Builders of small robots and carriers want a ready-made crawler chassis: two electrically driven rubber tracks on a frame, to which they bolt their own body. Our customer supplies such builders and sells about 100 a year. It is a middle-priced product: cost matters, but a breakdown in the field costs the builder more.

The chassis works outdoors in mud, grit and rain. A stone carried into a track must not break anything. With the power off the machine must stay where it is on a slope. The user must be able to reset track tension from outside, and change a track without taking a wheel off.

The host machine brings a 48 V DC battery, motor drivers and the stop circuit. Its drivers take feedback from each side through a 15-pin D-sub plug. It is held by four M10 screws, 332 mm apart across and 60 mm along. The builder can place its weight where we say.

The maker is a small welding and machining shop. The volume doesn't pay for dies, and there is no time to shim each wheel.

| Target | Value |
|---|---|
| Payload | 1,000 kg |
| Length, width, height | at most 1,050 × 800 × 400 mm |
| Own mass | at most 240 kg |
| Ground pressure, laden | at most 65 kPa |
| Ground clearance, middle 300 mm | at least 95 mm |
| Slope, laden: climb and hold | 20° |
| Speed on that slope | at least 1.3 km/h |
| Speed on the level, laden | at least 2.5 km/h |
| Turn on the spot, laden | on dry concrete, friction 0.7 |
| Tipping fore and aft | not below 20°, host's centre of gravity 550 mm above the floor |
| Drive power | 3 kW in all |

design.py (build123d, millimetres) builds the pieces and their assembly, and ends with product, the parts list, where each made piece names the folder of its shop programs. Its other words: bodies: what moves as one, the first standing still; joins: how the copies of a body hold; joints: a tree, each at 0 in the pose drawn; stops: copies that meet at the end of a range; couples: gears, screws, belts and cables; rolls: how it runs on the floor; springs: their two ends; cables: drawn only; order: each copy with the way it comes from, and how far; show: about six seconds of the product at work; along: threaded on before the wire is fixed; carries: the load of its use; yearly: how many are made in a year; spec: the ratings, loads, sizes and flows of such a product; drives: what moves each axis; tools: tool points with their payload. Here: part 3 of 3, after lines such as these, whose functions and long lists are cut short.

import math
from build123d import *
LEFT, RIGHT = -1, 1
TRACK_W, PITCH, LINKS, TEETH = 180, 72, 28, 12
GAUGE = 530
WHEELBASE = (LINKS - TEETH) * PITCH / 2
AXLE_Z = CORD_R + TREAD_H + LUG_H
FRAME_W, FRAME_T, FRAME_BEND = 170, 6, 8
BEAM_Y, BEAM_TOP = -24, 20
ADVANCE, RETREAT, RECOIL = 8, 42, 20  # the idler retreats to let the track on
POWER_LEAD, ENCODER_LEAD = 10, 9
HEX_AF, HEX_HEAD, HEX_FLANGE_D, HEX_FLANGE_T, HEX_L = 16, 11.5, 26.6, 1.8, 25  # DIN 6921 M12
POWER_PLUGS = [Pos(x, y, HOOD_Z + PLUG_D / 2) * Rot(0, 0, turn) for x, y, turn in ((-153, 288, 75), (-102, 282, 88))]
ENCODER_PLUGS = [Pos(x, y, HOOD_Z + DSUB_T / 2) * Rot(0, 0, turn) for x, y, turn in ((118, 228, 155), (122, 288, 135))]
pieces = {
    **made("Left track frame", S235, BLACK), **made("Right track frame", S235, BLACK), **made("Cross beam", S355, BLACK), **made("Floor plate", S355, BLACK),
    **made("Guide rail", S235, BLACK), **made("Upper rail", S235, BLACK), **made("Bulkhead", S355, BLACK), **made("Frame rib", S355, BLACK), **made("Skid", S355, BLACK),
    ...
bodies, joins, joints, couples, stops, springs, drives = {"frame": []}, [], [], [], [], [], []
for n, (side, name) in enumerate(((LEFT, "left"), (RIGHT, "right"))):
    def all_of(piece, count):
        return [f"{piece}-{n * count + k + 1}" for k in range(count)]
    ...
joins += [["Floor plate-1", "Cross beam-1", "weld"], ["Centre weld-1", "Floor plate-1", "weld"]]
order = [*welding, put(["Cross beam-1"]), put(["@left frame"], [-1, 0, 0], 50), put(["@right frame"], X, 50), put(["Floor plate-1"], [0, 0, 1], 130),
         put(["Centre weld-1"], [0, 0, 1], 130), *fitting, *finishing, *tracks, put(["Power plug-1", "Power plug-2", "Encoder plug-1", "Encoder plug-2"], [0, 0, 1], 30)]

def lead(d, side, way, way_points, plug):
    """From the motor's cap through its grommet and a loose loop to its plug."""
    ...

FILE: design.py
# Supply, all from the host's cabinet, which isn't sold with the base: a 48 V battery with its protection board, a 100 A slow fuse,
# a contactor, two servo drivers and the stop button. At this voltage the frame needs no earth.
#   48 V, 36 A rated and 45 A at most a motor: driver U, V, W -> power plug -> three 4 mm2 cores of the power lead -> stator
#   24 V, 0.8 A a brake: the driver's brake output, fused at 2 A -> power plug -> two cores of the power lead -> brake coil and back
#   5 V, 0.2 A an encoder: the driver's feedback socket -> D-sub plug -> screened lead (5 V, 0 V, A, B, Z, U, V, W, thermistor) -> encoder
#   The drivers cut off on overload or a hot winding. The stop button ramps them down, and 0.5 s later drops the contactor and the 24 V, so the brakes close.
cables = [
    lead(POWER_LEAD, LEFT, 1, [(-95, 21, 216), (-124, 21, 242), (-158, 34, 256), (-187, 68, 262), (-194, 124, 262), (-186, 185, 259), (-167, 245, 252)], POWER_PLUGS[0]),
    lead(POWER_LEAD, RIGHT, 1, [(54, 20, 201), (22, 6, 220), (-15, 1, 233), (-55, 4, 243), (-92, 34, 244), (-114, 90, 243), (-116, 167, 238), (-108, 232, 237)], POWER_PLUGS[1]),
    lead(ENCODER_LEAD, LEFT, -1, [(-57, 20, 217), (-35, 41, 247), (-4, 67, 252), (32, 94, 261), (72, 122, 270), (116, 146, 280), (152, 180, 268), (146, 210, 246)], ENCODER_PLUGS[0]),
    lead(ENCODER_LEAD, RIGHT, -1, [(63, 21, 214), (38, 20, 242), (41, 44, 265), (61, 73, 275), (91, 109, 289), (124, 155, 294), (160, 216, 286), (156, 254, 254)], ENCODER_PLUGS[1]),
]

PAYLOAD = 1000
product = {
    "name": "Mini rubber-track undercarriage, electric",
    "yearly": 100,
    "pieces": pieces, "bodies": bodies, "joins": joins, "joints": joints, "couples": couples, "stops": stops, "springs": springs,
    "drives": drives, "cables": cables, "order": order,
    "rolls": {"along": [0, -1, 0], "wheels": [["left drive", "Sprocket-1"], ["right drive", "Sprocket-2"]]},
    # The base has no tool: this is the middle of the host, whose weight lies over the beam; the floor plate's holes only hold it down
    "tools": [{"on": "Cross beam-1", "at": [0, BEAM_Y, AXLE_Z + BEAM_TOP], "payload_kg": PAYLOAD}],
    "carries": [{"on": ["Floor plate-1", "Cross beam-1"], "newtons": PAYLOAD * 9.81}],
    "show": [{"move": {"roll": TEETH * PITCH}, "seconds": 2.5}, {"move": {"left recoil": RECOIL, "right recoil": RECOIL}, "seconds": 0.5},
             {"move": {"left recoil": 0, "right recoil": 0}, "seconds": 0.5}, {"move": {"roll": 0}, "seconds": 2.5}],
    "spec": {"size": [GAUGE + FRAME_W + 2 * HEX_HEAD, WHEELBASE + 2 * AXLE_Z, 2 * AXLE_Z], "volts": 48, "watts": 3000,
             "loads": [{"joint": axis["joint"], "newton_metres": axis["peak"]} for axis in drives],
             "grams": 210000},
}
